We supply robot arms to builders of palletising cells, who fit them between conveyors and pallets in breweries, feed mills and cement works. They now want to lift whole layers, which our present arms can't carry.

1. A heavy-duty palletising robot arm, about 300 a year.
2. It carries 550 kg, gripper included and centred under the tool face, at 3200 mm from its turning axis.
3. From 1.8 to 2.5 m out, the tool face must reach any height from 200 to 2000 mm above the floor.
4. Stations stand all round the foot. There must be no dead sector.
5. The load stays level everywhere and can be turned about the vertical.
6. A quarter turn with full load at full reach takes 2 s at most.
7. It returns to a taught place within 0.5 mm.
8. If power fails, the full load stays up at full reach.
9. Grippers bolt to an ISO 9409-1-200-12-M16 face. Their lines, a bundle of up to 30 mm, come through its middle.
10. The foot stands on a plinth 1100 mm square. The arm weighs 2500 kg at most, the limit of our customers' lifting gear.
11. Protection is IP65, against dust and hosing.
12. Drive amplifiers, motion control and the safety stop circuit sit in the cell's cabinet, fed with three-phase 400 V. The arm must unplug at its foot.
13. A failed motor is changed on site without taking the arm's joints apart.
14. The arm, without cabinet, should cost us no more than 45,000 euros to make. We leave processes and suppliers to you.

---

The load is 550 x 9.81 = 5.4 kN. At 3200 mm it puts 17.3 kN m on the turning axis, and I estimate about 18 kN m more from the arm itself. So the first bearing must take some 35 kN m of tilting all day, and more at a stop.

I split the reach into 450 mm from the turning axis to the shoulder, a link of 1300, a forearm of 1150, and 300 from the levelling axis to the tool axis. The shoulder stands 860 mm above the floor. At 2.5 m out the straight arm lifts the tool face to 860 + 1714 - 266 = 2308 mm. The hardest low corner, 1.8 m out and 200 mm up, needs the forearm at 90 degrees below level; its levelling range goes to 100.

**Keeping the load level**

Parallelogram rods would level the tool without a motor. But two rods have four pin joints. With 0.05 mm of wear in each and cranks of 200 mm, whose levers fall to 167 and 123 mm at the ends of the 67 and 104 degrees that the brief's heights ask of link and forearm, that is 0.1 x 300 / 167 + 0.1 x 300 / 123 = 0.4 mm at the tool: most of the placing allowance. I drive the levelling axis instead. It holds 5.4 x 0.3 = 1.6 kN m of load and about 0.5 of wrist, and its drive gives 2.6. The cabinet turns it against the sum of shoulder and elbow.

**Holding the arm out**

At full reach the load asks 5.4 x 2.75 = 14.8 kN m of the shoulder, and I estimate 12 for the arm: 27 in all. A 48 N m servo motor through 291 : 1 at 85 % gives 11.9. More than twice the motor and reducer would break the cost aim. A counterweight for the missing 15 kN m, 0.8 m behind the shoulder, weighs 1.9 t and breaks the mass limit.

So two oil cylinders pull on pins 235 mm behind the shoulder, each with a nitrogen accumulator. Bore 63 less rod 32 leaves 2313 mm2. At about 150 bar the pair pulls 69 kN on a lever of 227 mm with the link level, which is 16 kN m. With the link upright their line of pull passes through the shoulder axis and they add nothing; the drive alone then holds the 11.2 kN m of the outstretched forearm and its load. Over the whole swing that leaves the drive at most 11.5 kN m.

A single link beside the shoulder would be twisted by everything hung beyond it. I use two halves with the forearm between them. Both must be driven. At the elbow the 30 kN m peak on a screw circle of 108 mm radius is 278 kN, while twelve M16 screws at about 135 kN and a friction of 0.12 hold 194. Split over two sides it is 139. A hub therefore carries the reducer's second face through to the left half, and a bearing in a cover supports it there.

**Drives**

All five reducers are bought cycloidal units, chosen for their small lost motion. The cost aim decides that three 8.2 kW motors of one size drive the turning axis, shoulder and elbow, and two 3.5 kW motors the wrist. Shoulder and elbow also share their pinion, centre gear and motor adaptor.

The turning axis has 231 : 1, so 90 degrees a second is 3460 rpm at a 4000 rpm motor. Its reducer allows 22.5 kN m at start and stop and 40 kN m of tilting. The load's inertia is 550 x 3.2^2 = 5630 kg m2; with the arm I estimate 9500. That gives 2.4 rad/s2, and a quarter turn in about 1.7 s.

The elbow holds 5.4 x 1.45 = 7.8 kN m of load and about 3.4 of its own weight, against 11.9.

**More than one turn**

A fixed stop would leave a dead sector as wide as the stop itself. I let the column's stop block push a finger along a short track on the base. It gives way 86 mm to each side at a radius of 348, and the controlled range becomes 185 degrees each way. The drive's peak is 22.5 / 0.348 = 65 kN there, and finger and dowels are sized for it: 65,000 x 17.5 / 6283 = 181 MPa in the finger, which yields at 650, and, without help from the screws' friction, about 340 in the stop block's hardened dowels, which shear at about 700.

**Castings and faces**

Base, column, link halves, forearm and wrist housing are sand castings in ductile iron, milled at the joints. Fabricated boxes would need long welds and stress relief on every robot, while at 900 robots in three years a 60,000 euro pattern set is about 67 euros a robot. Casting also gives hollow limbs, with walls of 15 and 16 mm, and room for cables. Spigots centre the joints, dowels clock them, and screw friction carries torque. The gears are 16MnCr5, hobbed and case-hardened. The base meets the floor on four pads, held by ten M24 bolts; two reamed holes take 20 mm pins, which aren't in the model yet.

**Cables**

Five motor cables, a data lead and an earth lead rise through a 90 mm tube in the turning axis. The resolver leads end at a board on the column, so only one data lead goes down. Conduits of 54, 42 and 34 mm bridge shoulder, elbow and wrist on the left. A square crossbar between the link halves is the duct to the two motors on the right. The tool axis is hollow, with a tube of 39 mm bore for the gripper's lines.

**Building and service**

The first reducer is built into the column from below, and the column goes onto the base while that stands on trestles, because its screws go in from underneath. After anchoring come the column's motor, shoulder reducer, right link half, forearm, left link half, crossbar, shoulder and elbow motors, and the wrist with its own two. The balancers are filled and bled on the bench, pinned without pressure, then charged. Every motor sits on an outer face or in the column's open trough and withdraws with its pinion. The arm must be propped first, because the brake leaves with the motor; for the shoulder, the balancers are let down too.

**Against the brief**

- Payload and reach: missed, until the ribs under the column's drum are shown to bear the load layer after layer. That the drives carry it without overheating isn't shown: it takes 97 % of the shoulder drive's rated torque and about 94 % of the elbow's, on my guess of the arm's weight, and nitrogen 20 K colder costs the balancers 16 x 20 / 293 = 1.1 kN m. Both sums must be redone with weighed parts and the coldest hall; if they fail, the gas charge or the motors must grow.
- Heights: met, up to 2308 mm at 2.5 m.
- All-round stations: met, 370 degrees.
- Level load, turned about the vertical: met over the brief's heights, by two driven axes. Levelling ends where the forearm rises more than 55 degrees above level, which those heights don't ask; the cabinet must bar such poses, or the load tilts.
- Quarter turn: to be tested. I calculate about 1.7 s, on my estimate of inertia and if the motor still gives 115 N m near full speed.
- Placing within 0.5 mm: to be tested. With a 14-bit converter, one resolver step is only 0.005 mm at full reach. Lost motion governs: the column's spur pair alone has 0.24 / 141 / 38.8 x 3200 = 0.14 mm, and the reducers' share must be added from their maker's data.
- Power failure: met by calculation. The shoulder brake holds 120 x 291 = 35 kN m against 27, even without the balancers; the elbow's holds 35 against 11.2, and the levelling axis's 40 x 191 = 7.6 against 2.1.
- Tool face and lines: met, with a 39 mm passage.
- Plinth: met, 951 x 962 mm of 1100 each way.
- Mass: 2200 kg estimated, to be weighed.
- IP65: to be tested. The static joints have O-rings, gaskets or liquid sealant and the turning ones lip seals.
- 400 V and unplugging: met, with four connectors and an earth stud at the rear of the base.
- Motor change: met by the layout.
- Cost: not costed; quotes must be summed against the 45,000 euros. Shared motors and gears, bought reducers and castings serve it.

Some weak spots stay open. An 8.2 kW motor lifts the full load at full reach without pause at no more than about 35 degrees a second (8200 x 0.85 / 11,500 = 0.61 rad/s). Faster lifts are short-time duty, watched by the winding sensors, and rely on an empty return. This lift needs 46 N m, and the motor's 48 hold only at standstill: its torque curve and the buyers' layers an hour must settle the duty. The turning stop's rubber rings take an overrun at set-up speed only; at full speed there are about 12 kJ (9500 x 1.57^2 / 2), and the cabinet's safe limits must stop the axis first, braking from 1.57^2 / (2 x 2.4) = 0.51 rad before the rings. If that can't be proved, dampers for 12 kJ must replace them; at 65 kN they need 12 / 65 = 0.18 m of stroke, for which the track must be redesigned. The ribs under the column's drum may see about 230 MPa at their toes against a yield of 320, an estimate to be checked with strain gauges. This one bars release: every layer loads them anew, and a fatigue crack there could drop the arm. Before release the ribs must become thicker and their toes rounder, until a fatigue calculation for iron with its casting skin passes them. The model doesn't have this change yet; it still has the ribs I reject here. The small outer bearing of the arm gears needs an endurance test, and the first motor adaptor castings should be sectioned for shrinkage.

design.py (build123d, millimetres) builds the pieces and their assembly, and ends with product, the parts list, where each made piece names the folder of its shop programs. Its other words: bodies: what moves as one, the first standing still; joins: how the copies of a body hold; joints: a tree, each at 0 in the pose drawn; stops: copies that meet at the end of a range; loops: pins that close a linkage; couples: gears, screws, belts and cables; followers: pushed along until they touch; cables: drawn only; order: each copy with the way it comes from, and how far; show: about six seconds of the product at work; stands: false if it is held, hung or bolted down; mounted: what a wall, door or bench holds; pushed: stays until it is moved on; part_of: the larger machine; carries: the load of its use; yearly: how many are made in a year; spec: the ratings, loads, sizes and flows of such a product; drives: what moves each axis; tools: tool points with their payload. Part 1 of 5:

FILE: design.py
"""Five-axis palletising robot, 550 kg at a reach of 3200 mm, with a double link arm and two oil-gas balancers."""

import math
from dataclasses import dataclass, replace
from functools import cache

from build123d import *


# ---------------------------------------------------------------- axes
SHOULDER_X, SHOULDER_OUT, SHOULDER_Z = -15, 450, 860
LINK, FOREARM, WRIST_OUT = 1300, 1150, 300  # with SHOULDER_OUT they make the reach
LEAN, RISE = 35, 30  # the link leans back from upright, the forearm rises from level
RIGHT, LEFT = 1, -1
SIDES = (RIGHT, LEFT)

LINK_AT = Pos(0, -SHOULDER_OUT, SHOULDER_Z) * Rot(-LEAN, 0, 0)  # the link's z runs to the elbow
FOREARM_AT = LINK_AT * Pos(0, 0, LINK) * Rot(LEAN + 90 - RISE, 0, 0)  # the forearm's z runs to axis 5
WRIST_AT = Pos((FOREARM_AT * Pos(0, 0, FOREARM)).position)

# ---------------------------------------------------------------- fits and threads
LEAD_IN, CAST_EDGE = 1, 6
PLAY = 0.04  # on the diameter of a spigot or pin that is pushed in by hand
SEAT_PLAY, PILOT_PLAY = 0.04, 0.08  # on the seats of reducers, hubs, adaptors and the centre gears' bearings, and on those of motors: bought spigots keep their sizes
FLOAT = 0.2  # on the spigots of covers and tubes, which find their centres in a bearing or a seal
END_FLOAT = 0.3  # of a shaft between its bearings' shoulders
CORD, GLAND_DEEP, GLAND_WIDE = 2.5, 2, 3.4  # an O-ring, and the room in which it is squeezed by a fifth
PRESS = 0.04  # on the diameter of a large bearing's seat
LIGHT_PRESS = 0.01  # on that of a small or thin bearing
BACKLASH = 0.12
PITCH = {3: 0.5, 4: 0.7, 5: 0.8, 6: 1, 8: 1.25, 10: 1.5, 12: 1.75, 16: 2, 20: 2.5, 24: 3}
TAP_DRILL = {3: 2.5, 4: 3.3, 5: 4.2, 6: 5, 8: 6.8, 10: 8.5, 12: 10.2, 16: 14, 20: 17.5, 24: 21}
CLEARANCE = {3: 3.4, 4: 4.5, 5: 5.5, 6: 6.6, 8: 9, 10: 11, 12: 13.5, 16: 17.5, 20: 22, 24: 25}
HEAD = {3: (5.5, 2.5), 4: (7, 3), 5: (8.5, 4), 6: (10, 5), 8: (13, 6), 10: (16, 8), 12: (18, 10), 16: (24, 14), 20: (30, 17)}  # ISO 4762: head, key
TOOLING_D, DRUM_SINK, ROOT_SINK = 9, (20, 5), (16, 5)  # holes by which a casting is screwed to the machine's table, and room for the heads
LOCK_NUT = {6: (10, 5.2, 7), 8: (13, 6.8, 9.2)}  # ISO 7040: flats, hexagon's height, whole height
POINT = 0.3  # a drill's point, in diameters
DOWELS = {6: 16, 8: 20, 16: 40, 20: 40}  # ISO 8734: diameter and length; half stands in each piece
DOWEL_PRESS = 0.01  # m6, in a hole that is reamed to size
DOWEL_PLAY = {6: 0.5, 8: 0.5, 16: 0.2, 20: 0.2}  # a dowel is pressed into one piece; the next also meets a spigot or a second dowel, and its hole is so much wider
OIL_PLUGS = {18: (12, 21), 12: (9, 15)}  # M18 x 1.5 and M12 x 1.5: the thread's length, and the countersink in which the plug's O-ring lies
FEELER = (5, 55, 1)  # of a gauge cartridge: diameter, reach from its seat, and gap at its tip until the gauge pushes it out
GAUGE_SEAT, NOTCH = (6, 10, 12, 5), 2  # the stud into whose cone a feeler drops: thread, its length, head, its height; a notch's depth


@dataclass(frozen=True)
class Holes:
    """Like holes in one face; the face's z points out of the metal."""
    face: Plane
    spots: list
    d: float
    depth: float
    pitch: float = 0  # tapped
    through: bool = True
    reamed: bool = False
    sink: tuple = ()  # counterbore: diameter, depth
    bevel: float = 0  # countersink's diameter

    @property
    def core(self):
        return TAP_DRILL[self.d] if self.pitch and self.pitch == PITCH.get(self.d) else self.d - self.pitch

    @property
    def drilled(self):
        return self.depth + (0 if self.through else 3 * self.pitch)

    def places(self, lift=0):
        """Where the screws' heads bear."""
        return [self.face.location * Pos(x, y, lift - (self.sink[1] if self.sink else 0)) for x, y in self.spots]

    def threads(self):
        return [{"male": False, "d": self.d, "pitch": self.pitch, "from": tuple(p.position), "to": tuple((p * Pos(0, 0, -self.depth)).position)} for p in self.places()]


def clear(face, spots, m, depth, sink=()):
    return Holes(face, spots, CLEARANCE[m], depth, sink=sink)


def tapped(face, spots, m, depth, through=False, pitch=None):
    return Holes(face, spots, m, depth, pitch or PITCH[m], through)


def dowelled(face, spots, d=8):
    return Holes(face, spots, d, DOWELS[d] / 2 + 1, through=False, reamed=True)


def widened(h):
    """Holes that slip over dowels."""
    return replace(h, d=h.d + DOWEL_PLAY[h.d])


def meeting(h, frame=Plane.XY):
    """The holes that meet h in the next piece, in which h's own piece stands at frame."""
    return replace(h, face=flipped(Plane(frame.location * h.face.location)), spots=[(x, -y) for x, y in h.spots])


def facing(h, frame=Plane.XY):
    """The same, to slip over the dowels in h."""
    return widened(meeting(h, frame))


def polar(r, angle):
    return r * math.cos(math.radians(angle)), r * math.sin(math.radians(angle))


def ring(r, count, start=0):
    return [polar(r, start + k * 360 / count) for k in range(count)]


def grid(a, b, x=0, y=0):
    return [(x + i * a / 2, y + j * b / 2) for i in (1, -1) for j in (1, -1)]


def up(z, x=0, y=0):
    return Plane((x, y, z), (1, 0, 0), (0, 0, 1))


def down(z, x=0, y=0):
    return Plane((x, y, z), (1, 0, 0), (0, 0, -1))


def across(side, x=0, y=0, z=0, x_dir=(0, 0, 1)):
    """A plane that faces right or left."""
    return Plane((x, y, z), x_dir, (side, 0, 0))


def flipped(plane):
    return Plane(plane.origin, plane.x_dir, -plane.z_dir)


# ---------------------------------------------------------------- motors and reducers, bought
@dataclass(frozen=True)
class Motor:
    """A housed servo motor; z = 0 is its flange's face, and the shaft points to -z."""
    name: str
    bought: str
    rated: float  # N m
    peak: float
    flange: float
    corner: float  # radius over the flange's corners
    plate: float
    pilot: float
    circle: float
    screw: int
    body: float
    flat: float
    seam: float
    length: float
    shaft: tuple  # diameter, length
    key: tuple  # width, height, length, depth in the hub
    end_screw: int
    plugs: tuple  # power and resolver: diameter, thread, length, rating

    def spots(self):
        return ring(self.circle / 2, 4, 45)


PILOT_HIGH, RESOLVER_PLUG = 4, (26, 23, 64, "12 pins, 160 V, 7 A")
SHAFT_SEAL, FRONT_BEARING_Z = (10, 7), 4  # the lip seal in the pilot: section, width; the bearing behind it
ARM_MOTOR = Motor("Arm motor", "AC servo motor 8.2 kW, 400 V, 31 A (100 A peak), 48 N m at standstill, 150 N m peak, 4000 rpm, flange 192, with 24 V 120 N m brake, oil-tight shaft seal, resolver and PT1000", 48, 150, 192, 120, 14, 180, 215, 12, 184, 116, 164, 288, (38, 58), (10, 8, 45, 3.3), 8,
                  ((42, 40, 92, "6 pins, 630 V, 75 A, 120 A for 10 s"), RESOLVER_PLUG))
WRIST_MOTOR = Motor("Wrist motor", "AC servo motor 3.5 kW, 400 V, 12 A (38 A peak), 16 N m at standstill, 50 N m peak, 5000 rpm, flange 150, with 24 V 40 N m brake, oil-tight shaft seal, resolver and PT1000", 16, 50, 150, 95, 10, 130, 165, 10, 144, 92, 126, 230, (24, 40), (8, 7, 28, 3.3), 6,
                    ((28, 23, 70, "6 pins, 630 V, 30 A, 50 A for 10 s"), RESOLVER_PLUG))


@dataclass(frozen=True)
class Reducer:
    """A two-stage cycloidal reducer about z, its planets toward +z. The inside is."""
    name: str
    kind: str
    rated: int  # N m
    faces: tuple  # z of the carrier's plain face and of the hold flange's
    case: tuple  # z from, z to, radius under the flange, radius above it
    flange: tuple  # z from, z to, radius
    bolts: tuple  # case: circle's radius, count, thread, first angle
    output: tuple  # carrier: circle's radius, thread, depth, angles between two cranks
    ring: tuple  # pins: circle's radius, pin's radius, throw of the cranks
    discs: tuple  # z from, width
    bearing: tuple  # main bearings: section, width, and how far they are let into the case
    seal: tuple  # z from, z to, lip's radius, seat's radius
    gears: tuple  # module, sun's teeth, planet's teeth
    planets: tuple  # z from, z to
    bore: float  # radius through the carrier
    pilot: float  # radius of the carrier's spigot
    dowel: float  # radius at which a dowel clocks the carrier
    hollow: bool = False

    @property
    def core(self):
        """The carrier's radius inside the main bearings."""
        return self.ring[0] + self.bearing[2] - self.bearing[0]

    @property
    def peak(self):
        """At start and stop."""
        return 2.5 * self.rated

    @property
    def bought(self):
        return f"cycloidal reducer, {self.kind}, ratio {self.ratio:.1f}, {self.rated} N m, {self.peak:g} N m peak"

    @property
    def cranks(self):
        return self.gears[0] * (self.gears[1] + self.gears[2]) / 2

    @property
    def held(self):
        """Where the hold flange begins."""
        return self.discs[0] + 2 * (self.discs[1] + DISC_GAP)

    @property
    def ratio(self):
        """Turns of the sun for one of the joint, as its motor sees them: a hollow unit's motor stands on the case."""
        return PINS * self.gears[2] / self.gears[1] + self.hollow

    def case_spots(self):
        return ring(self.bolts[0], self.bolts[1], self.bolts[3])

    def output_spots(self):
        return [polar(self.output[0], a + k) for k in THIRDS for a in self.output[3]]


PINS, DISC_GAP, THIRDS = 52, 2, (0, 120, 240)
PIN_PHASE = 90 / (PINS - 1)  # a quarter of a lobe: the second disc is then the first one turned over
FOUR = (38, 52.5, 67.5, 82)
SPIGOT_HIGH = 4
R1 = Reducer("Reducer 1", "hollow, for a tilting moment of 40 kN m (80 at a stop)", 9000, (346, 503), (377, 511, 245, 245), (401, 502, 275), (262, 18, 16, 10), (185, 20, 36, (20, 36, 52, 68, 84, 100)),
             (214, 7, 2.8), (417, 26), (32, 26, 16), (377, 388, 222, 234), (2.5, 66, 48), (506, 526), 50, 110, 185, True)
R2 = Reducer("Reducer 2", "two output faces, frame 402, with input bearing", 12000, (-70, 165), (-50, 155, 168, 172), (81, 101, 201), (189, 32, 12, 180 / 32), (128, 16, 36, FOUR),
             (152, 5, 2), (-8, 44), (12, 28, 0), (143, 155, 156, 164), (1.5, 18, 72), (137, 162), 20.5, 88, 105)
R3 = Reducer("Reducer 3", "two output faces, frame 344, wide discs, with input bearing", 12000, (-69, 152), (-53, 150, 148, 152), (75, 95, 172), (162, 28, 12, 0), (108, 16, 36, FOUR),
             (132, 4.5, 1.8), (-24, 58), (12, 26, 0), (138, 150, 136, 144), (1.5, 18, 72), (124, 149), 20.5, 88, 126)
R5 = Reducer("Reducer 5", "solid", 3200, (-77, 24), (-79, 10, 136, 140), (-66, -40, 158), (149, 32, 8, 0), (108, 12, 24, FOUR),
             (128, 4, 1.6), (-54, 17), (10, 16, 0), (2, 10, 126, 134), (1.5, 18, 66), (5, 21), 18, 60, 85)
R6 = Reducer("Reducer 6", "hollow", 2200, (-241, -157), (-235, -155, 142, 122), (-216, -161, 142), (133, 24, 8, 7.5), (76, 12, 20, (33, 51, 69, 87)),
             (112, 3.5, 1.5), (-213, 15), (9, 12, 0), (-235, -227, 112, 120), (1.5, 57, 39), (-155, -141), 22.5, 45, 58, True)
SEAM_6 = -197  # between the rings of case 6
BAND_R = 243  # the foot of carrier 1
NOTCHES = (38, 54, 22)  # between the screws of case 1: wide, high, deep
ADAPTOR_BOLTS, ADAPTOR_DOWEL = (72, 12), polar(80, 69)  # circle's radius and thread, between the planets
DRAIN_1, DRAIN_6 = polar(R1.cranks, 120), polar(R6.output[0], 120)  # in the carriers, under a crank
# where the axes are mastered
MASTER_1 = (52, 381)  # angle and height of the feeler and of the notch in case 1: the column points straight ahead
MASTER_2, MASTER_3 = 125, 190  # the feelers' angles on the drum and round the elbow: the link leans 10 forward, the forearm is bent by 2
MASTER_5 = (136.5, 240)  # radius and angle of the feeler on the wrist: the forearm is level


@dataclass(frozen=True)
class Stage:
    """A spur pair from a motor to its reducer's sun."""
    module: float
    pinion: int
    wheel: int

    @property
    def distance(self):
        return self.module * (self.pinion + self.wheel) / 2

    @property
    def ratio(self):
        return self.wheel / self.pinion


STAGE_1, STAGE_ARM, STAGE_6 = Stage(2.5, 19, 113), Stage(2, 30, 42), Stage(2, 28, 112)
WHEEL_1, WHEEL_ARM, WHEEL_6 = (560, 580), (94, 120), (-118, -102)  # z from, z to; the arm's from the carrier's face
BEARING_1, BEARING_ARM, BEARING_6 = (120, 150, 16), (25, 52, 15), (60, 78, 10)  # the centre gears': bore, outside, width
INPUT_BEARING, ARM_BEARINGS_Z = (20, 47, 14), (-46, 122)  # an arm gear runs in its reducer's own bearing and in one beyond its wheel; from the carrier's face
HOB_RUN_OUT, ARM_SHAFT_R = 24, 17.5
TUBE_1, TUBE_6 = (45, 66, 8, 650, CORD), (19.5, 30, 4, -62, 1.5)  # cable tubes: bore's radius, collar's radius and height, top, O-ring's cord
COLLAR_SPOTS = ring(58, 4, 45)
TUBE_SEAL_1, TUBE_SEAL_6 = (100, 120, 12), (45, 60, 8)
MOTOR_1_Z, MOTOR_5_X, MOTOR_6_Z = 668, 107, -39
MOTOR_1_ANGLE, MOTOR_6_ANGLE = 90, -14  # where they stand round their axes
ARM_MOTOR_ANGLE = 24  # from the link's line, as seen from their axes
ARM_MOTOR_TURN, MOTOR_5_TURN = 77, 40  # about their own shafts

# ---------------------------------------------------------------- base
BASE_TOP = R1.faces[0]
BELL = [(248, BASE_TOP), (256, 296), (262, 234), (267, 200), (287, 141), (331, 80), (375, 46), (425, 30)]  # radius, height
BELL_WALL, BASE_PLATE = 22, 36
FOOT_R, FOOT_UNDER, FOOT_TOP = 440, 8, 30
FOOT_PAD = [(153, 385), (258, 487), (477, 262), (445, 125), (375, 105), (300, 300)]
FLOOR_BOLTS, FLOOR_PIN = ((262, 420), (420, 262)), (342, 342)  # in each corner; the middle place takes a pin on the left
FLOOR_GRIP = FOOT_TOP + 3  # from under a bolt's head to the floor
FOOT_RIB = (300, 440, 185, 84, 76)  # x from, x to, y, wide, top
FOOT_STUD = (456, 215, 14, 56)  # x, y, wide, top
JUNCTION = (300, 400, 70, 16)  # connector housing at the rear: wide, face's y, underside, wall
JUNCTION_Z = 205
CARTRIDGE_HOLDER, HOLDER_SCREWS = (50, 20, 48), 32  # for mastering axis 1: wide, thick, high; its screws apart

# ---------------------------------------------------------------- column
COLUMN_Z = R1.flange[1]
DECK, CEILING, DECK_BOSS = 612, 588, 620
COLUMN_RING = [(278, COLUMN_Z), (278, 548, 14), (262, 564), (232, 588), (200, DECK, 30)]
GEAR_ROOM_EDGE = (204, 570)  # a point of its sloping wall: radius, height
DRUM_R, DRUM_HALF = 217, 95
DRUM_ROOM, ROOT_ROOM = (178, -60, 42), (152, -54, 36)  # oil rooms round reducers 2 and 3, inside their screws: radius, x from, x to
HOLDER_D = (42, 34, 54)  # conduits at the elbow, at the wrist, and at the shoulder, where the arm motors' leads lie in it too
HOLDER_ON_COLUMN, HOLDER_ON_LINK = (-150, -160, 694), (-284, 213, 1150)
HOLDER_BRIDGE = (15, 62, 48)  # under the column's holder, from a rib into the trough's sloping wall: half its width, half its length at the top and at the foot
NECK = [(-450, 650), (-150, 590), (-150, 805), (-262, 968)]  # y, z
NECK_RIB = [(-430, 570), (-300, 538), (-80, 538), (-80, 610), (-230, 890), (-430, 700)]  # two ribs brace the drum on the ramp's floor, the ring and the deck: y, z
NECK_RIB_X, NECK_RIB_DRAIN = (60, 78), (30, -272, 552)  # from the shoulder's middle plane; the cored hole that drains the room between them: diameter, y, z
SHELF, SHELF_HALF = [(-540, 660), (-578, 594), (-540, 584), (-400, 580), (-400, 640), (-505, 640)], 163
RAMP = [(-545, 118, 584, 636), (-420, 140, 560, 638), (-300, 172, 530, 640), (-170, 196, 520, 640)]  # y, half width, underside, top
TUB = [(556, -218, 205, 196, 120), (640, -230, 335, 214, 90), (715, -236, 440, 220, 70), (770, -238, 490, 222, 60), (930, -238, 490, 222, 60)]  # z, y from, y to, half width, corner
TUB_RIM, TUB_WALL = [(-300, 805), (-90, 805), (340, 918), (520, 918)], 17
BUFFER_D, BUFFER_HIGH, BUFFER_OUT, BUFFER_TILT = 50, 38, 134, 30
FRONT_BUFFER, REAR_BUFFER = (-560, 631), (-205, 819)  # y, z of their feet
STOP_BLOCK = (168, 277, 313, 432)  # wide, inner radius, outer radius, underside
STOP_LUG = (54, 362, 28)  # wide, reach, high
STOP_PAD_TOP, STOP_SCREWS = 536, (295, 12.5)  # radius, degrees apart
TROUGH_DRAIN = (12, 148, -258)  # diameter, out from the shoulder's middle plane, y
PLUG_RECESS, DRUM_FLATS = (16, 5), (7, 52, 9)  # round a plug: radius, depth; in the drum's rims: angle, long, deep

# ---------------------------------------------------------------- link halves
# Sections along the link. s; then from the middle plane: inner side, front's inner edge, crown, outer side
LINK_ROWS = [(-187, 169, 174, 240, 340, 187, 120), (0, 169, 174, 262, 398, 187, 112), (90, 171, 178, 280, 410, 187, 108), (210, 203, 226, 300, 420, 184, 100), (330, 219, 241, 310, 424, 176, 92),
             (480, 227, 250, 316, 422, 166, 86), (660, 231, 255, 318, 413, 158, 82), (860, 222, 248, 310, 391, 156, 90), (1050, 203, 225, 295, 358, 162, 108), (1190, 184, 198, 274, 328, 172, 130),
             (1300, 178, 185, 256, 303, 178, 146), (1478, 178, 184, 226, 256, 178, 146)]
LINK_SHIFT = [(-187, SHOULDER_X), (60, SHOULDER_X), (420, -9), (700, -3), (900, 0), (1478, 0)]  # s, x of the middle plane
LINK_WALL, HUB_PLATE = 16, 32
SHOULDER_PAD_R, ELBOW_PAD_R, SHOULDER_CUP_R, ELBOW_CUP_R = 164, 153, 168, 148
MOUTH = [(246, -200), (262, -172), (276, -135), (280, -90), (281, -40), (286, 0), (301, 41), (333, 82), (384, 121), (450, 138)]  # from the middle plane, s
ELBOW_MOUTH = [(340, 1205), (305, 1252), (291, 1300), (284, 1350), (300, 1420)]
WINDOW = (292, 990, 66, 170)  # cable window in the rear wall: from the middle plane, s, wide, long
CORE_WINDOW = (300, 34)  # in the outer wall: s, radius
OUTER_PADS = [(455, 432), (862, 409)]  # s, face from the middle plane
EAR_R, EAR_WIDE, EAR_THICK, EAR_RIB = 245, 60, (40, 28), (-26, 4)  # stop ears; thick at the shoulder and at the elbow; the rib's flanks, from the ear's middle
FRONT_EAR, FRONT_EAR_RIB = 42, (-20, -130)  # angle round the shoulder, and the rib behind the ear
FOLD_STOP, STRETCH_STOP, HORN = 26, 196, (134, 200, 56)  # the wings meet the front ears, or a buffer on each horn: angles round the elbow; the horn's tip, root and thickness
HOLDERS_IN_LINK = {LEFT: [(HOLDER_D[2], -316, 152)], RIGHT: [(HOLDER_D[1], 276, 152), (HOLDER_D[1], 276, LINK - 134)]}  # at the cups' edges: size, x, s
BAR_S, BAR_X, BAR_HALF, BAR_SIDE, BAR_WALL = 418, -9, 156, 64, 4
BAR_FLANGE, BAR_SCREWS, BAR_SHIM = (66, 100, 4), (46, 86), 1  # along the link, deep, thick; the shim is picked from 0.5 to 1.5

# ---------------------------------------------------------------- balancers
BALANCER_X, BALANCER_OUT, LEVER = -9, 302, 235
PIVOT_Y, PIVOT_BOSS_R, PIVOT_BOSS_FOOT, PIVOT_DEEP, EYE_SPACER = 440, 48, 170, 70, (50, 8)  # spacer: diameter, width
PIVOT_RIB = (388, 96, 22)  # between the pivots, to take the bending off the trough's walls: long, deep, thick
PIN_D, EYE_BEARING, BORE_CLIP = 40, (40, 80, 28), (83.5, 2.5, 2.65)  # DIN 472 80: groove, thickness, groove's width
EYE_R, EYE_WIDE, EYE_LOCK = 52, 40, (6, 8)  # the set screw that locks its thread
FORK_GAP = EYE_BEARING[2] + 2 * EYE_SPACER[1] + 4
CHEEK_R, INNER_CHEEK, OUTER_CHEEK = 47, (244, 270), (336, 376)
PIN_FLANGE, PIN_SCREWS_R = (42, 5), 31
CYLINDER_BORE, ROD_D, BARREL_D = 63, 32, 80
BARREL_Z, BARREL_THREAD = (94, 507), (68, 2, 20)  # from the pivot; thread's diameter, pitch and length
BORE_LEAD_IN, ROD_LEAD_IN = (1.5, 4), (1, 2)  # for the seals: on the radius, long
GLAND_IN, GLAND_OUT, GLAND_FLATS, GLAND_FLAT_LONG, GALLERY_R = 39, 64, 72, 34, 22
ROD_SEAL_ID, ROD_SEAL_OD, ROD_SEAL_H = ROD_D, 42, 7  # its closed groove is 1 longer, ISO 5597
GUIDE_BAND, WIPER = (35, 9.7), (40, 4, 38, 7)  # groove's diameter and width; for the wiper also the mouth's diameter and the whole length
LAND, LAND_PLAY = 3, 0.3  # between the gland's grooves; only the guide band touches the rod
PISTON_LONG, PISTON_STOP, ROD_THREAD, EYE_NECK, ROD_LONG = 40, 4, (24, 2, 25), 82, 413
PISTON_BOSS_R, PISTON_NOSE = 20, 16  # of its stop and its nose; the nose runs into the gland's gallery while the front buffers give
O_RING, O_GROOVE = (57, 3.5), (57.4, 4.8)  # bore, cord; groove's diameter and width
PISTON_GROOVE = (52, 4.2)  # ISO 7425-1 for a bore of 63: diameter, width
PORT, LINE_PORT, LINE_BORE, MANIFOLD = (14, 1.5, 12), (22, 1.5, 14), 12, 60  # ISO 9974: thread, pitch, length of the fitting's thread
GAS_BAR, OIL_BAR = 70, (110, 190)  # nitrogen's precharge; oil with the link upright, and at the end of a fast stroke
ACCUMULATOR_D, ACCUMULATOR_Z, ACCUMULATOR_DROP = 116, (175, 650), 134
CLAMP_Z, CLAMP_LONG, CLAMP_BAND, CLAMP_GAP = (260, 410), 20, 5, 6

# ---------------------------------------------------------------- forearm
# Sections as for the link, in x: left side, underside's left edge, its right edge, right side; half depths; how far the left side leans.
FOREARM_ROWS = [(-187, -72, -68, 40, 72, 187, 180, 0), (0, -72, -68, 40, 72, 187, 180, 0), (200, -73, -69, 46, 74, 187, 172, 0), (300, -82, -76, 64, 96, 185, 130, 0), (420, -108, -100, 92, 130, 180, 78, 0),
                (540, -120, -112, 92, 134, 173, 62, 0), (700, -138, -129, 72, 112, 161, 60, 0), (850, -156, -146, 30, 66, 153, 66, 4), (990, -174, -163, -30, 0, 155, 90, 12),
                (1150, -197, -178, -100, -70, 167, 150, 20), (1317, -186, -168, -100, -70, 167, 150, 20)]
FOREARM_WALL, HEAD_R = 15, 169  # wall
WING, WING_THICK = (240, 12, 188), 36  # stop wings: radius, angle above the forearm, tip's x; how thick
WING_RIB, WING_RIB_R = [(139, 16), (70, 52)], (204, 260)  # on their backs, inside the horns' buffers: x and height of its toe and of its crest; radius from, to
WING_WEB = (180, 170)  # joins the wings through the forearm's hollow: long, inner radius
HOLDER_ON_FOREARM, HOLDER_TILT = (-238, 76, 362), 15
HOLDER_IN_HEAD = (-137, 0, 1106)
ROOT_CREASE = 4  # the root's rise to its middle plane
HARNESS_IN, HARNESS_OUT = (396, 94, 32), (6, 0, 76)  # holes in the left wall, the second about axis 5: s, y, radius

# ---------------------------------------------------------------- wrist and tool flange
WRIST_R, WRIST_TOP, WRIST_CEILING = 146, -70, -96
WRIST_PLATE = (R5.faces[1], 66)  # x from, x to
GEAR_BOX = [(-128, 72), (MOTOR_6_Z - 3, 80)]  # z, half width round motor 6
GRIP_POCKET, GRIP_RIB = [(50, -130), (98, -124), (98, -104), (50, -98)], 4  # x, z
TOOL_Z, TOOL_R, TOOL_RIM, TOOL_COLLAR = -266, 125, 12, (116, 7)
TOOL_CIRCLE, TOOL_BORE, TOOL_DOWEL = 200, (125, 8), 12  # ISO 9409-1-200-12-M16

# ---------------------------------------------------------------- supports, adaptors, boxes
SUPPORT_BEARING, SUPPORT_SEAL = (20, 20), (20, 16)  # section, width
SEAL_LEAD_IN, PRESS_LEAD_IN = (3, 8), (0.5, 3)  # on the hubs: on the radius, long
ADAPTOR_HIGH, ADAPTOR_FOOT, ADAPTOR_PLATE, ADAPTOR_WALL, ADAPTOR_THROAT = 146, 30, 16, 10, 34
WHEEL_ROOM, PINION_ROOM, ADAPTOR_ROOF = 48, (36, 68), 120  # radius; radius and floor
TRACK, TRACK_Y, TRACK_FLOOR, TRACK_END = (330, 76, 80), 348, 30, 24  # drag stop's track: long, wide, high
GUIDE_D, GUIDE_Z, SLIDER, FINGER, STOP_RING = 30, 56, (50, 50, 50), (40, 110), (50, 30)
BOX, BOX_WALL, BOX_FLOOR, BOX_Z = (200, 126, 47), 5, 10, 845
BOARD, BOARD_CORNER, BOARD_SCREWS, BOARD_HOLE, SPACER = (160, 84, 1.6), 3, (150, 74), 3.2, 10
SHEET, PANEL_THICK, LID_THICK = 3, 4, 5
GASKET, GASKET_GAP = 3, 2  # sponge rubber, squeezed by a third until the lid stands on its spacers


# ================================================================ sketches and features that recur
def broken(profile):
    """The corners of a profile; one given as (r, z, c) is chamfered by c."""
    points = []
    for k, p in enumerate(profile):
        for other in (profile[k - 1], profile[(k + 1) % len(profile)]) if len(p) > 2 else (None,):
            share = p[2] / math.dist(p[:2], other[:2]) if other else 0
            points.append((p[0] + share * (other[0] - p[0]), p[1] + share * (other[1] - p[1])) if other else p)
    return points


def sketch(points, plane=Plane.XY, radius=0):
    """A polygon on a plane, its corners rounded if asked."""
    face = Face(Wire.make_polygon(points))
    return plane * (face.fillet_2d(radius, face.vertices()) if radius else face)


def spin(profile, plane=Plane.XY, mode=Mode.ADD, cast=False):
    """Revolves (radius, height) points about a plane's z. A third number is a chamfer, or on a casting a radius."""
    section = sketch([p[:2] for p in profile] if cast else broken(profile))
    for r, z, radius in [p for p in profile if cast and len(p) > 2]:
        section = section.fillet_2d(radius, [section.vertices().sort_by_distance((r, z, 0))[0]])
    revolve(Plane(plane.origin, plane.x_dir, -plane.y_dir) * section, Axis(plane.origin, plane.z_dir), mode=mode)


def eased(solid, r, *ways):
    """Rounds the edges of the faces that lie furthest along each way."""
    return solid.fillet(r, [e for way in ways for e in solid.faces().sort_by(Axis((0, 0, 0), way))[-1].edges()]) if r else solid


def rod(r, z0, z1, plane=Plane.XY, at=(0, 0)):
    return Solid.make_cylinder(r, z1 - z0, Plane(plane.location * Pos(*at, z0)))


def slab(points, z0, z1, plane=Plane.XY, radius=0, edge=0):
    """radius rounds its corners, edge the rims of both its ends."""
    return eased(Solid.extrude(sketch(points, plane.offset(z0), radius), plane.z_dir * (z1 - z0)), edge, plane.z_dir, -plane.z_dir)


def block(a, b, z0, z1, plane=Plane.XY, at=(0, 0), radius=0, edge=0):
    corners = grid(a, b, *at)
    return slab([corners[k] for k in (0, 2, 3, 1)], z0, z1, plane, radius, edge)


def cut(*shapes):
    add(list(shapes), mode=Mode.SUBTRACT)


def seat(plane, steps, stock=0):
    """Bores (radius, depth) steps into a face, the first with its lead-in. With stock, as cast."""
    profile, top = [(0, stock + 0.01), (steps[0][0] - stock + LEAD_IN, stock + 0.01)], stock - LEAD_IN
    for r, depth in steps:
        profile += [(r - stock, top), (r - stock, top := stock - depth)]
    spin(profile + [(0, top)], plane, Mode.SUBTRACT)


def drill(*groups):
    """Threads are plain, at their major diameter."""
    for h in groups:
        r, core = h.d / 2, h.core / 2
        profile = [(0, 1), *([(h.sink[0] / 2, 1), (h.sink[0] / 2, -h.sink[1]), (r, -h.sink[1])] if h.sink else [(h.bevel / 2 + 1, 1), (r, r - h.bevel / 2)] if h.bevel else [(r, 1)])]
        if h.through:
            profile += [(r, -h.depth - 1), (0, -h.depth - 1)]
        else:
            profile += [(r, -h.depth), *([(core, -h.depth), (core, -h.drilled)] if h.pitch else []), (0, -h.drilled - POINT * h.core)]
        tool = Solid.revolve(sketch(profile, Plane.XZ), 360, Axis.Z)
        cut(*[h.face.location * Pos(x, y) * tool for x, y in h.spots])


def between(rows, s):
    """The sizes at s, on curves that pass through the rows and never overshoot them."""
    rates = [[(v - u) / (b[0] - a[0]) for u, v in zip(a[1:], b[1:])] for a, b in zip(rows, rows[1:])]
    slopes = [rates[0], *([2 * p * q / (p + q) if p * q > 0 else 0 for p, q in zip(a, b)] for a, b in zip(rates, rates[1:])), rates[-1]]
    k = max(0, min(sum(row[0] <= s for row in rows), len(rows) - 1) - 1)
    h = rows[k + 1][0] - rows[k][0]
    t = (s - rows[k][0]) / h
    return [(1 + 2 * t) * (1 - t) ** 2 * a + t * (1 - t) ** 2 * h * p + t * t * (3 - 2 * t) * b + t * t * (t - 1) * h * q for a, b, p, q in zip(rows[k][1:], rows[k + 1][1:], slopes[k], slopes[k + 1])]


def blended(corners):
    """A closed outline through (point, share of the edge before, share of the edge after) that are rounded off."""
    count = len(corners)
    bends = [(p + (corners[k - 1][0] - p) * a, p, p + (corners[(k + 1) % count][0] - p) * b) for k, (p, a, b) in enumerate(corners)]
    return Wire([e for k, bend in enumerate(bends) for e in (Edge.make_bezier(*bend), Edge.make_line(bend[2], bends[(k + 1) % count][0]))])


def limb(rows, length, wall=0, side=RIGHT, shift=None, ruled=False):
    """A link's body along z, with a barrel round each of its two axes; with wall, the room inside."""
    first, last = -rows[0][0] - wall, rows[-1][0] - length - wall
    turns = [math.radians(a) for a in (5, 19, 33, 47, 61, 75)]
    stations = [(-first * math.cos(a), math.sin(a)) for a in turns] + [(length * k / 22, 1) for k in range(23)] + [(length + last * math.cos(a), math.sin(a)) for a in turns[::-1]]
    sections = []
    for s, full in stations:
        steep, edge, crown, slant, deep, flank, *lean = between(rows, s)
        middle, lean = between(shift, s)[0] if shift else 0, lean[0] if lean else 0
        deep, flank = (deep - wall) * full, (flank - 0.7 * wall) * full
        half = [(steep + wall, 0.62 * deep, 0.2, 0.35), (edge + 0.8 * wall, 0.985 * deep, 0.16, 0.08), (crown - 0.4 * wall, deep, 0.22, 0.3), (slant - wall, flank, 0.1, 0.12)]
        front = [(Vector(middle + side * (u - lean * full * (k < 2)), -v, s), a, b) for k, (u, v, a, b) in enumerate(half)]
        rear = [(Vector(middle + side * (u + lean * full * (k < 2)), v, s), b, a) for k, (u, v, a, b) in enumerate(half)]
        sections.append(blended(front + rear[::-1]))
    return Solid.make_loft(sections[::1 + ruled], ruled)


def ear(plane, r, tip, root, thick, rib=()):
    """A stop ear that stands out sideways, r along the plane's x; its rib runs along the plane's y: so far at full height, and so far in all."""
    flat = Plane(plane.location * Pos(r, 0, 0) * Rot(90, 0, 0))
    half = EAR_WIDE / 2
    nose = Wire([Edge.make_three_point_arc((-half, tip + half), (0, tip), (half, tip + half)), *Wire.make_polygon([(half, tip + half), (half + 4, root), (-half - 4, root), (-half, tip + half)], close=False).edges()])
    shapes = [eased(Solid.extrude(flat.offset(-thick / 2) * Face(nose), flat.z_dir * thick), CAST_EDGE, flat.z_dir, -flat.z_dir)]
    if rib:
        shapes.append(slab([(0, tip + 8), (rib[0], tip + 8), (rib[1], root), (0, root)], *[r + x for x in EAR_RIB], Plane(plane.origin, plane.y_dir, plane.x_dir)))
    return shapes


def teeth(module, count, plane=Plane.XY):
    """Involute teeth of 20 degrees, the first on +x."""
    pitch, pressure = module * count / 2, math.radians(20)
    base, root, tip = pitch * math.cos(pressure), pitch - 1.25 * module, pitch + module
    involute = lambda r: math.tan(a := math.acos(min(base / r, 1))) - a
    half = lambda r: math.degrees((math.pi * module / 2 - BACKLASH) / (2 * pitch) + involute(pitch) - involute(r))
    start = max(base, root)
    radii = [start, (start + pitch) / 2, pitch, (pitch + tip) / 2, tip]
    edges = []
    for k in range(count):
        a, b = 360 * k / count, 360 * (k + 1) / count
        edges += [Edge.make_spline([Vector(polar(r, a - half(r))) for r in radii]), Edge.make_line(polar(tip, a - half(tip)), polar(tip, a + half(tip))), Edge.make_spline([Vector(polar(r, a + half(r))) for r in radii[::-1]])]
        gap = [polar(start, a + half(start)), *([polar(root, a + half(start)), polar(root, b - half(start))] if root < base else []), polar(start, b - half(start))]
        edges += [Edge.make_line(p, q) for p, q in zip(gap, gap[1:])]
    return plane * Face(Wire(edges))


def hob(module, count, z0, z1):
    """Cuts the teeth into a turned blank."""
    rim = Face(Wire.make_circle(module * (count / 2 + 2), up(z0)), [teeth(module, count, up(z0)).outer_wire()])
    extrude(rim, z1 - z0, (0, 0, 1), mode=Mode.SUBTRACT)


def meshed(count, other, way, angle):
    """How far a gear is turned to mesh with another, which lies toward way and is turned by angle."""
    return way + (other * (way + 180 - angle) - 180) / count


# ================================================================ standard parts
@cache
def make_cap_screw(m, length):
    head, key = HEAD[m]
    with BuildPart() as screw:
        spin([(0, -length), (m / 2, -length, 0.6 if m > 4 else 0.3), (m / 2, 0), (head / 2, 0), (head / 2, m, m / 10), (0, m)])
        with BuildSketch(Plane.XY.offset(m)):
            RegularPolygon(key / 2, 6, major_radius=False)
        extrude(amount=-0.55 * m, mode=Mode.SUBTRACT)
    return screw.part


def make_set_screw(m, length):
    with BuildPart() as screw:
        spin([(0, -length), (m / 2, -length, 0.6), (m / 2, 0), (0, 0)])
        with BuildSketch():
            RegularPolygon(m / 4, 6, major_radius=False)
        extrude(amount=-0.6 * m, mode=Mode.SUBTRACT)
    return screw.part


def make_floor_bolt():
    """Drawn down to the floor's face."""
    with BuildPart() as bolt:
        with BuildSketch():
            RegularPolygon(18, 6, major_radius=False)
        extrude(amount=15)
        spin([(0, 0), (22, 0), (22, 15, 4.5), (0, 15)], mode=Mode.INTERSECT)
        add(rod(12, -FLOOR_GRIP, 0))
    return bolt.part


def make_lock_nut(m):
    flats, high, over_insert = LOCK_NUT[m]
    with BuildPart() as nut:
        with BuildSketch():
            RegularPolygon(flats / 2, 6, major_radius=False)
        extrude(amount=high)
        spin([(0, high), (0.47 * flats, high), (0.4 * flats, over_insert), (0, over_insert)])
        cut(rod(m / 2, 0, over_insert))
    return nut.part


# bare ring terminal for the earth leads
TERMINAL_HOLE = 6.4  # hole in the palm
TERMINAL_B = 11  # palm width
TERMINAL_T = 2.0  # palm thickness
TERMINAL_L = 26  # length overall
TERMINAL_TUBE = 6.8  # tube diameter
TERMINAL_INNER = 4.8  # tube bore
TERMINAL_BARREL = 9  # tube length for the crimp


def make_terminal_lug():
    end = TERMINAL_L - TERMINAL_B / 2
    with BuildPart() as lug:
        with BuildSketch():
            Circle(TERMINAL_B / 2)
            with Locations((TERMINAL_B / 4, 0)):
                Rectangle(TERMINAL_B / 2 + 0.2, TERMINAL_B)
            Circle(TERMINAL_HOLE / 2, mode=Mode.SUBTRACT)
        extrude(amount=TERMINAL_T)
        with BuildSketch(Plane.YZ.offset(TERMINAL_B / 2)):  # the flat palm opens into the tube
            with Locations((0, TERMINAL_T / 2)):
                RectangleRounded(TERMINAL_B, TERMINAL_T, 0.2 * TERMINAL_T)
        with BuildSketch(Plane.YZ.offset(end - TERMINAL_BARREL)):
            with Locations((0, TERMINAL_TUBE / 2)):
                RectangleRounded(TERMINAL_TUBE, TERMINAL_TUBE, TERMINAL_TUBE / 2 - 0.02)  # as good as round
        loft()
        with BuildSketch(Plane.YZ.offset(end - TERMINAL_BARREL)):
            with Locations((0, TERMINAL_TUBE / 2)):
                Circle(TERMINAL_TUBE / 2)
        extrude(amount=TERMINAL_BARREL)
        with BuildSketch(Plane.YZ.offset(end)):
            with Locations((0, TERMINAL_TUBE / 2)):
                Circle(TERMINAL_INNER / 2)
        extrude(amount=-TERMINAL_BARREL, mode=Mode.SUBTRACT)
        with Locations((end - TERMINAL_BARREL + 1.3, 0, TERMINAL_TUBE)):
            Cylinder(0.8, TERMINAL_TUBE, mode=Mode.SUBTRACT)  # to see that the wire is home
    return lug.part


def make_ring(bore, outside, width, edge=0):
    """A washer, bush or bearing in one piece."""
    corners = [(bore / 2, 0), (outside / 2, 0), (outside / 2, width), (bore / 2, width)]
    with BuildPart() as part:
        spin([(*p, edge) if edge else p for p in corners])
    return part.part


def race(bore, outside, width, play=0):
    """What a bearing's balls or rollers sweep; it holds one ring endwise in the other"""
    return Solid.make_torus((bore + outside) / 4, 0.14 * (outside - bore) + play, up(width / 2))


def make_inner_ring(bore, outside, width):
    with BuildPart() as inner:
        add(make_ring(bore, bore + 0.32 * (outside - bore), width, 0.3))
        cut(race(bore, outside, width, 0.1))
    return inner.part


def make_outer_ring(bore, outside, width):
    """With its balls and cage."""
    with BuildPart() as outer:
        add([make_ring(bore + 0.32 * (outside - bore) + 0.1, outside, width, 0.3), race(bore, outside, width)])
    return outer.part


def make_lip_seal(bore, outside, width, grip=0.12):
    """grip: how far its free lip stands inside the shaft, as a share of its section."""
    R, wall = outside / 2, (outside - bore) / 8
    r = bore / 2 - 4 * wall * grip
    with BuildPart() as seal:
        spin([(R, 0), (R, width), (bore / 2 + wall / 2, width), (r, width / 3), (r, width / 6), (bore / 2 + wall, width / 6), (bore / 2 + 1.5 * wall, width - wall), (R - wall, width - wall), (R - wall, 0)])
    return seal.part


def make_rod_seal():
    """With its lips as they stand free."""
    r, w = ROD_SEAL_ID / 2, (ROD_SEAL_OD - ROD_SEAL_ID) / 2
    m = r + w / 2
    with BuildPart() as seal:
        with BuildSketch(Plane.XZ):
            with BuildLine():  # heel, outer lip, the open U, inner lip; the flanks stand back behind the lips
                Polyline((m, 0.55 * ROD_SEAL_H), (m - 0.2 * w, ROD_SEAL_H), (r + 0.12 * w, ROD_SEAL_H), (r - 0.06 * w, 0.82 * ROD_SEAL_H), (r + 0.05 * w, 0.4 * ROD_SEAL_H), (r + 0.02 * w, 0.06 * ROD_SEAL_H), (r + 0.07 * w, 0),
                         (r + 0.93 * w, 0), (r + 0.98 * w, 0.06 * ROD_SEAL_H), (r + 0.95 * w, 0.4 * ROD_SEAL_H), (r + 1.06 * w, 0.82 * ROD_SEAL_H), (r + 0.88 * w, ROD_SEAL_H), (m + 0.2 * w, ROD_SEAL_H), (m, 0.55 * ROD_SEAL_H))
            make_face()
            fillet(vertices().sort_by(lambda v: abs(v.X - m) + abs(v.Z - 0.55 * ROD_SEAL_H))[0], 0.1 * w)
        revolve(axis=Axis.Z)
    return seal.part


def make_o_ring(bore, cord):
    with BuildPart() as seal:
        Torus((bore + cord) / 2, cord / 2)
    return seal.part


def make_wiper():
    """With its lip as it stands free."""
    r, (groove, wide, mouth, long) = ROD_D / 2, WIPER
    with BuildPart() as wiper:
        spin([(r + 0.5, 0), (groove / 2, 0), (groove / 2, wide), (mouth / 2 - 0.2, wide), (r + 0.6, long), (r - 0.3, long), (r + 0.5, wide)])
    return wiper.part


def make_guide_band():
    with BuildPart() as band:
        add(make_ring(ROD_D + PLAY, GUIDE_BAND[0], GUIDE_BAND[1] - 0.2))
        cut(block(ROD_D, 2, 0, GUIDE_BAND[1], at=(ROD_D / 2, 0)))
    return band.part


def make_dowel(d):
    """Its lead of 15 degrees stands on z = 0, and goes in first."""
    r, lead, standing = (d + DOWEL_PRESS) / 2, d / 5, (Align.CENTER, Align.CENTER, Align.MIN)
    with BuildPart() as pin:
        with Locations((0, 0, lead)):
            Cylinder(r, DOWELS[d] - lead, align=standing)
        fillet(pin.edges().sort_by(Axis.Z)[-1], 0.08 * d)  # the end that is struck
        Cone(r - lead * math.tan(math.radians(15)), r, lead, align=standing)
    return pin.part


def make_bore_clip():
    r = BORE_CLIP[0] / 2
    with BuildPart() as clip:
        with BuildSketch():
            Circle(r)
            with Locations((0.9, 0)):
                Circle(r - 5.6, mode=Mode.SUBTRACT)
            with Locations(*[(r - 6, y) for y in (7.5, -7.5)]):
                Circle(4)
                Circle(1.25, mode=Mode.SUBTRACT)
            Rectangle(r + 1, 7, align=(Align.MIN, Align.CENTER), mode=Mode.SUBTRACT)
        extrude(amount=BORE_CLIP[1])
    return clip.part


def make_plug(m, long, head, high, key):
    """A screw plug, capped valve or post with a hexagon socket; its thread points to -z."""
    with BuildPart() as plug:
        spin([(0, -long), (m / 2, -long, 1), (m / 2, 0), (head / 2, 0), (head / 2, high, 1), (0, high)])
        with BuildSketch(Plane.XY.offset(high)):
            RegularPolygon(key / 2, 6, major_radius=False)
        extrude(amount=-6, mode=Mode.SUBTRACT)
    return plug.part


def make_gauge_cartridge():
    """A gauge is screwed on in place of its cap, and pushes the sprung feeler out."""
    d, reach, _ = FEELER
    with BuildPart() as cartridge:
        add(make_plug(12, 9, 24, 22, 8))
        spin([(0, -reach), (d / 2, -reach, 2), (d / 2, 0), (0, 0)])
    return cartridge.part


def make_gauge_seat():
    m, long, head, high = GAUGE_SEAT
    with BuildPart() as stud:
        with BuildSketch():
            RegularPolygon(head / 2, 6, major_radius=False)
        extrude(amount=high)
        add(rod(m / 2, -long, 0))
        spin([(0, high - 2 * NOTCH), (2 * NOTCH, high), (0, high)], mode=Mode.SUBTRACT)
    return stud.part


def notch(face, long):
    """A V for a feeler or a mark to sight, along the face's x."""
    return slab([(-NOTCH - 1, 1), (0, -NOTCH), (NOTCH + 1, 1)], -long / 2, long / 2, Plane(face.origin, face.y_dir, face.x_dir))


def make_buffer():
    with BuildPart() as buffer:
        spin([(0, -18), (5, -18, 0.6), (5, 0), (BUFFER_D / 2, 0), (BUFFER_D / 2, BUFFER_HIGH, 1.5), (0, BUFFER_HIGH)])
    return buffer.part


def make_fitting(m, long, flats, high, nose, bore):
    """A gland or hose fitting: thread, hexagon and nose."""
    with BuildPart() as fitting:
        with BuildSketch():
            RegularPolygon(flats / 2, 6, major_radius=False)
        extrude(amount=high)
        spin([(0, -long), (m / 2, -long, 0.6), (m / 2, 0), (0.46 * flats, 0), (0.46 * flats, high + nose, 2), (0, high + nose)])
        cut(rod(bore / 2, -long, high + nose))
    return fitting.part


def holder_holes(d):
    return clear(up(-d / 2 - 8), [(0, s * (d / 2 + 16)) for s in SIDES], 6, 6)


def make_conduit_holder(d):
    """A hinged holder for a corrugated conduit of diameter d, along x; its foot lies toward -z."""
    r = d / 2
    with BuildPart() as holder:
        spin([(r + 0.5, -22), (r + 5, -22), (r + 5, -16), (r + 9, -16), (r + 9, -6), (r + 6, -6), (r + 6, 6), (r + 9, 6), (r + 9, 16), (r + 5, 16), (r + 5, 22), (r + 0.5, 22)], across(RIGHT))
        add([block(28, d + 46, -r - 14, -r - 8, radius=4), block(24, 20, -r - 9, -r - 3), block(20, 18, r + 3, r + 18, radius=3)])
        drill(holder_holes(d))
    return holder.part

# ================================================================ servo motors
def motor_outline(m, plane):
    with BuildSketch(plane) as outline:
        Rectangle(m.flange, m.flange)
        Circle(m.corner, mode=Mode.INTERSECT)
    return outline.sketch


def motor_section(m, flat, z):
    with BuildSketch(Plane.XY.offset(z)) as section:
        RectangleRounded(m.body, flat, 4)
        RectangleRounded(flat, m.body, 4)
        Circle(m.body / 2 - 0.5)
    return section.sketch


def motor_holes(m):
    return clear(up(m.plate), m.spots(), m.screw, m.plate)


def motor_inside(m):
    """Radii of the stator and the air gap, the bearings' size, and z of the laminations' ends."""
    return m.body / 2 - 9, 0.28 * m.body, (m.shaft[0] + 2, 2 * m.shaft[0] + 4, 16), (0.27 * m.seam, 0.85 * m.seam)


def make_motor_housing(m):
    stator, _, bearing, _ = motor_inside(m)
    with BuildPart() as housing:
        extrude(motor_outline(m, Plane.XY), m.plate)
        extrude(motor_section(m, m.flat, m.plate), m.seam - m.plate)
        spin([(0, -PILOT_HIGH), (m.pilot / 2 - PLAY / 2, -PILOT_HIGH, LEAD_IN), (m.pilot / 2 - PLAY / 2, 0), (0, 0)])
        cut(rod(stator, FRONT_BEARING_Z + bearing[2], m.seam), rod(bearing[1] / 2, FRONT_BEARING_Z, m.seam), rod(bearing[0] / 2 + SHAFT_SEAL[0], -PILOT_HIGH, m.seam))
        drill(motor_holes(m))
    return housing.part


def make_motor_seal(m):
    """Keeps the gear's oil from winding and brake."""
    bore = motor_inside(m)[2][0]
    return make_lip_seal(bore, bore + 2 * SHAFT_SEAL[0], SHAFT_SEAL[1])


def socket_places(m, swivel):
    """The power and the resolver socket, on the +y face; at no swivel their plugs point to the flange."""
    return [Pos(x * m.flat, m.body / 2, m.length - 38) * Rot(-90, 0, 0) * Rot(0, 0, 90 + swivel) for x in (0.24, -0.24)]


def make_motor_cap(m):
    """The rear housing, round brake and resolver."""
    stator, _, bearing, _ = motor_inside(m)
    with BuildPart() as cap:
        extrude(motor_section(m, 0.86 * m.flat, m.seam), m.length - m.seam - 3)
        extrude(motor_section(m, m.flat, m.length - 50), 44)
        spin([(0, m.length - 3), (0.4 * m.body, m.length - 3), (0.4 * m.body, m.length, 2), (0, m.length)])
        cut(rod(bearing[1] / 2, m.seam, m.length - 8), rod(stator, m.seam + bearing[2], m.length - 8))
        cut(*[rod(6, -16, 0, Plane(p)) for p in socket_places(m, 0)])
    return cap.part


def make_motor_stator(m):
    stator, gap, _, (z0, z1) = motor_inside(m)
    with BuildPart() as part:
        with BuildSketch(Plane.XY.offset(z0)):
            Circle(stator)
            Circle(gap + 0.5, mode=Mode.SUBTRACT)
            with PolarLocations((stator + gap) / 2 - 3, 12):
                RectangleRounded(0.55 * (stator - gap), 0.26 * gap, 2, mode=Mode.SUBTRACT)
        extrude(amount=z1 - z0)
    return part.part


def make_motor_winding(m):
    stator, gap, _, (z0, z1) = motor_inside(m)
    with BuildPart() as winding:
        with BuildSketch(Plane.XY.offset(z0)):
            with PolarLocations((stator + gap) / 2 - 3, 12):
                RectangleRounded(0.55 * (stator - gap), 0.26 * gap, 2)
        extrude(amount=z1 - z0)
        for end, way in ((z0, -1), (z1, 1)):
            spin([(gap + 2, end), (stator - 5, end), (stator - 5, end + way * 14, 4), (gap + 2, end + way * 14, 4)])
    return winding.part


def make_motor_rotor(m):
    """Shaft, magnets and the key, DIN 6885 A, on +x."""
    _, gap, bearing, (z0, z1) = motor_inside(m)
    r, journal, (wide, _, long, deep) = m.shaft[0] / 2, bearing[0] / 2, m.key
    shoulder = FRONT_BEARING_Z + bearing[2]
    with BuildPart() as rotor:
        spin([(0, -m.shaft[1]), (r, -m.shaft[1], LEAD_IN), (r, -PILOT_HIGH), (journal, -PILOT_HIGH), (journal, shoulder), (journal + 3, shoulder), (journal + 3, z0), (gap, z0), (gap, z1), (journal + 3, z1), (journal + 3, m.seam),
              (journal, m.seam), (journal, m.length - 36), (8, m.length - 36), (8, m.length - 12), (0, m.length - 12)])
        with BuildSketch(Plane((r - 4, 0, -m.shaft[1] + 4 + long / 2), (0, 0, 1), (1, 0, 0))):
            SlotOverall(long, wide - PLAY)
        extrude(amount=4 + deep - 0.3)
        drill(shaft_thread(m))
    return rotor.part


def shaft_thread(m):
    return tapped(down(-m.shaft[1]), [(0, 0)], m.end_screw, 22)


def make_motor_bearing(m):
    bore, outside, wide = motor_inside(m)[2]
    return make_ring(bore + PLAY, outside, wide, 0.5)


def make_motor_brake(m):
    """Magnet, armature and friction disc; springs close it when its 24 V are off."""
    stator, _, bearing, _ = motor_inside(m)
    z0, z1, r = m.seam + bearing[2], m.length - 38, bearing[0] / 2
    with BuildPart() as brake:
        spin([(r + 8, z0), (stator - 14, z0), (stator - 14, z1 - 20), (stator - 22, z1 - 20), (stator - 22, z1 - 14), (stator - 14, z1 - 14), (stator - 14, z1), (r + 0.2, z1), (r + 0.2, z1 - 16), (r + 8, z1 - 16)])
    return brake.part


def make_motor_resolver(m):
    with BuildPart() as resolver:
        spin([(8.2, m.length - 32), (26, m.length - 32, 2), (26, m.length - 12), (32, m.length - 12), (32, m.length - 8), (8.2, m.length - 8)])
    return resolver.part


SOCKET_HIGH, SOCKET_LONG = 26, 42


def make_socket(d, thread, *_):
    """An angled socket that swivels on its foot; its mouth points along +x."""
    with BuildPart() as socket:
        add([rod(d / 2 + 1, 0, 4), rod(d / 2 - 3, 0, SOCKET_HIGH)])
        spin([(0, -d / 2), (d / 2, -d / 2, 3), (d / 2, SOCKET_LONG - 10), (thread / 2, SOCKET_LONG - 10), (thread / 2, SOCKET_LONG), (0, SOCKET_LONG)], across(RIGHT, z=SOCKET_HIGH))
    return socket.part


def make_motor_plug(d, thread, long, _):
    """The keyed cable plug, along z from its coupling nut."""
    with BuildPart() as plug:
        spin([(0, 9), (thread / 2, 9), (thread / 2, 0), (d / 2 + 1.5, 0, 0.5), (d / 2 + 1.5, 24, 1), (d / 2 - 1, 24), (d / 2 - 1, 28), (d / 2, 28), (d / 2, long, 2), (0, long)])
    return plug.part


# ================================================================ cycloidal reducers
def case_holes(u):
    z0, z1, _ = u.flange
    start = u.case[0] if u is R6 else z0
    return clear(down(start) if u.hollow else up(z1), u.case_spots(), u.bolts[2], z1 - start)


def output_holes(u):
    """The tapped holes in the carrier's plain face, and in the hold flange's."""
    _, m, deep, _ = u.output
    plain = [tapped(down(u.faces[0]), u.output_spots(), m, deep - 4 * (u is R3))] * (u is not R5) + [tapped(down(u.faces[0] - SPIGOT_HIGH), COLLAR_SPOTS, 5, 12)] * (u is R1)
    held = [tapped(up(u.faces[1]), u.output_spots(), m, deep)] * (not u.hollow)
    return plain + carrier_drain(u), held + [tapped(up(u.faces[1] + SPIGOT_HIGH), ring(ADAPTOR_BOLTS[0], 3, 60), ADAPTOR_BOLTS[1], 26)] * (u in (R2, R3))


def carrier_drain(u):
    """An upright reducer is drained from a crank's nest."""
    deep = u.discs[0] - DISC_GAP - crank_sizes(u)[3] - u.faces[0]
    return oil_port(down(u.faces[0], *DRAIN_1), deep, 14) if u is R1 else oil_port(down(u.faces[0], *DRAIN_6), deep, 8, 12) if u is R6 else []


def case_dowel(u):
    """Between the first two screws."""
    r, count, _, first = u.bolts
    x, y = polar(r, first + 180 / count)
    return dowelled(up(u.flange[1]), [(x, y)]) if u.hollow else dowelled(down(u.flange[0]), [(x, -y)])


def plain_dowel(u):
    """No anvil gets behind a carrier or a hold flange: their dowels are pressed into the pieces that are screwed to them."""
    return dowelled(down(u.faces[0]), [polar(u.dowel, -60) if u is R6 else (u.output[0], 0)])


def held_dowel(u):
    return dowelled(up(u.faces[1]), [polar(u.dowel, 60)])


def adaptor_dowel(z):
    return dowelled(up(z), [ADAPTOR_DOWEL], 6)


def crank_sizes(u):
    """Radii of a crank's journals, their bearings and its eccentrics, and the bearings' width."""
    shares = (0.11, 0.18, 0.2) if u in (R2, R3) else (0.075, 0.125, 0.14)
    return *[round(share * u.ring[0]) for share in shares], u.bearing[1] - 2


def posts(u):
    return ring(u.cranks + 0.06 * u.ring[0], 3, 60), 0.17 * u.ring[0]


def make_reducer_case(u):
    (z0, z1, under, over), (f0, f1, rim), (r, pin, _), (s0, s1, _, seal) = u.case, u.flange, u.ring, u.seal
    under, over = (under, over - PLAY / 2) if u.hollow else (under - PLAY / 2, over)
    with BuildPart() as case:
        spin([(r, z0), (under, z0, LEAD_IN), (under, f0), *([(rim, f0)] if rim > under else [(under - 0.6, f0 + 0.6), (rim, f0 + 1.2)]), (rim, f1, LEAD_IN), (over, f1), (over, z1, LEAD_IN), (r, z1)])
        cut(rod(seal, s0 - 1, s1 + 1), rod(r + u.bearing[2], z0, u.discs[0] - DISC_GAP), rod(r + u.bearing[2], u.held, z1))
        add([rod(pin, u.discs[0] - DISC_GAP, u.held, at=p) for p in ring(r, PINS, PIN_PHASE)])
        if u is R1:
            wide, high, deep = NOTCHES
            cut(*[Rot(0, 0, a) * block(2 * deep, wide, f0, f0 + high, at=(rim, 0), radius=6) for a in range(0, 360, 360 // u.bolts[1])])
            cut(notch(Plane((*polar(under, MASTER_1[0]), MASTER_1[1]), (0, 0, 1), polar(1, MASTER_1[0])), 12))
        if u is R5:
            cut(notch(Plane(Rot(0, 0, MASTER_5[1] - 90) * Pos(MASTER_5[0], 0, z1)), 10))
        if u is R6:
            spin([(rim + 1, SEAM_6 - 1.6), (rim - 0.6, SEAM_6), (rim + 1, SEAM_6 + 1.6)], mode=Mode.SUBTRACT)
            cut(notch(Plane((0, u.bolts[0], z0), (0, 1, 0), (0, 0, -1)), 30))  # the tool flange's mark is set to it
        drill(case_holes(u), case_dowel(u))
    return case.part


def make_reducer_carrier(u):
    z0, top, r = u.faces[0], u.discs[0] - DISC_GAP, u.core
    _, nest, _, wide = crank_sizes(u)
    spots, post = posts(u)
    with BuildPart() as carrier:
        add([rod(r, z0, top), *[rod(post, top, u.held, at=p) for p in spots]])
        if u.hollow:
            add([rod(u.seal[2], z0, u.seal[1] - 0.1), *([rod(BAND_R, z0, u.case[0] - 1)] if u is R1 else [])])
        if u is not R5:
            spin([(0, z0), (u.pilot - PLAY / 2, z0), (u.pilot - PLAY / 2, z0 - SPIGOT_HIGH, LEAD_IN), (0, z0 - SPIGOT_HIGH)])
        cut(rod(u.bore, z0 - SPIGOT_HIGH, top), *[rod(nest, top - wide, top, at=p) for p in ring(u.cranks, 3)])
        drill(*output_holes(u)[0], *[widened(plain_dowel(u))] * (u is not R5))
    return carrier.part


def make_reducer_hold_flange(u):
    z1, r = u.faces[1], u.core
    journal, nest, _, wide = crank_sizes(u)
    module, sun, planet = u.gears
    with BuildPart() as flange:
        add(rod(r, u.held, z1))
        if u.hollow:
            bore, outside, high = BEARING_1 if u is R1 else BEARING_6
            seat(up(z1), [spigot_seat(outside / 2, high + 1), (outside / 2 - 4, z1 - u.held + 1)])
        else:
            spin([(0, u.seal[0] - 1), (u.seal[2], u.seal[0] - 1), (u.seal[2], z1), (u.pilot - PLAY / 2, z1), (u.pilot - PLAY / 2, z1 + SPIGOT_HIGH, LEAD_IN), (0, z1 + SPIGOT_HIGH)])
            floor, top = u.planets[0] - 2, z1 + SPIGOT_HIGH
            cut(*[rod(module * (planet / 2 + 1) + 1.5, floor, top, at=p) for p in ring(u.cranks, 3)], rod(module * sun / 2 + 12, floor, top), rod(u.bore, u.held, top))
            drill(widened(held_dowel(u)))
            if u is not R5:
                cut(rod(INPUT_BEARING[1] / 2, z1 + ARM_BEARINGS_Z[0], top))
                drill(widened(adaptor_dowel(top)))
        cut(*[rod(nest, u.held, u.held + wide, at=p) for p in ring(u.cranks, 3)], *[rod(journal + 0.5, u.held, z1, at=p) for p in ring(u.cranks, 3)])
        drill(*output_holes(u)[1])
    return flange.part


def make_reducer_crank(u):
    """With its two eccentrics and their needle cages, and its planet."""
    journal, _, eccentric, wide = crank_sizes(u)
    (z, width), throw = u.discs, u.ring[2]
    with BuildPart() as crank:
        extrude(teeth(u.gears[0], u.gears[2], up(u.planets[0])), u.planets[1] - u.planets[0], (0, 0, 1))
        add([rod(journal, z - DISC_GAP - wide + 0.5, u.planets[1] + 1), rod(eccentric, z - 1, z + width + 1, at=(throw, 0)), rod(eccentric, z + width + 1, u.held - 1, at=(-throw, 0))])
    return crank.part


def make_reducer_disc(u):
    """One lobe fewer than the ring has pins; its middle plane is z = 0."""
    (r, pin, throw), points = u.ring, []
    for k in range(8 * (PINS - 1)):
        t = 360 * k / (8 * (PINS - 1))
        centre = Vector(polar(r, PIN_PHASE + t)) - Vector(polar(throw, PIN_PHASE + PINS * t))
        normal = Vector(polar(r, PIN_PHASE + t)) - Vector(polar(throw * PINS, PIN_PHASE + PINS * t))
        points.append(centre - normal.normalized() * (pin + 0.3))
    spots, post = posts(u)
    with BuildPart() as disc:
        extrude(Face(Wire([Edge.make_spline([*points, points[0]][k:k + 9]) for k in range(0, len(points), 8)])), u.discs[1] / 2, (0, 0, 1), both=True)
        holes = [((0, 0), u.bore + 2 * throw + 1), *[(p, crank_sizes(u)[2] + 0.05) for p in ring(u.cranks, 3)], *[(p, post + throw + 1) for p in spots]]
        cut(*[rod(size, -u.discs[1], u.discs[1], at=p) for p, size in holes])
    return disc.part


def make_main_bearing(u):
    return make_ring(2 * u.core, 2 * (u.core + u.bearing[0]) - 0.1, u.bearing[1], 1)


def make_crank_bearing(u):
    journal, nest, _, wide = crank_sizes(u)
    return make_ring(2 * journal + 0.06, 2 * nest, wide)
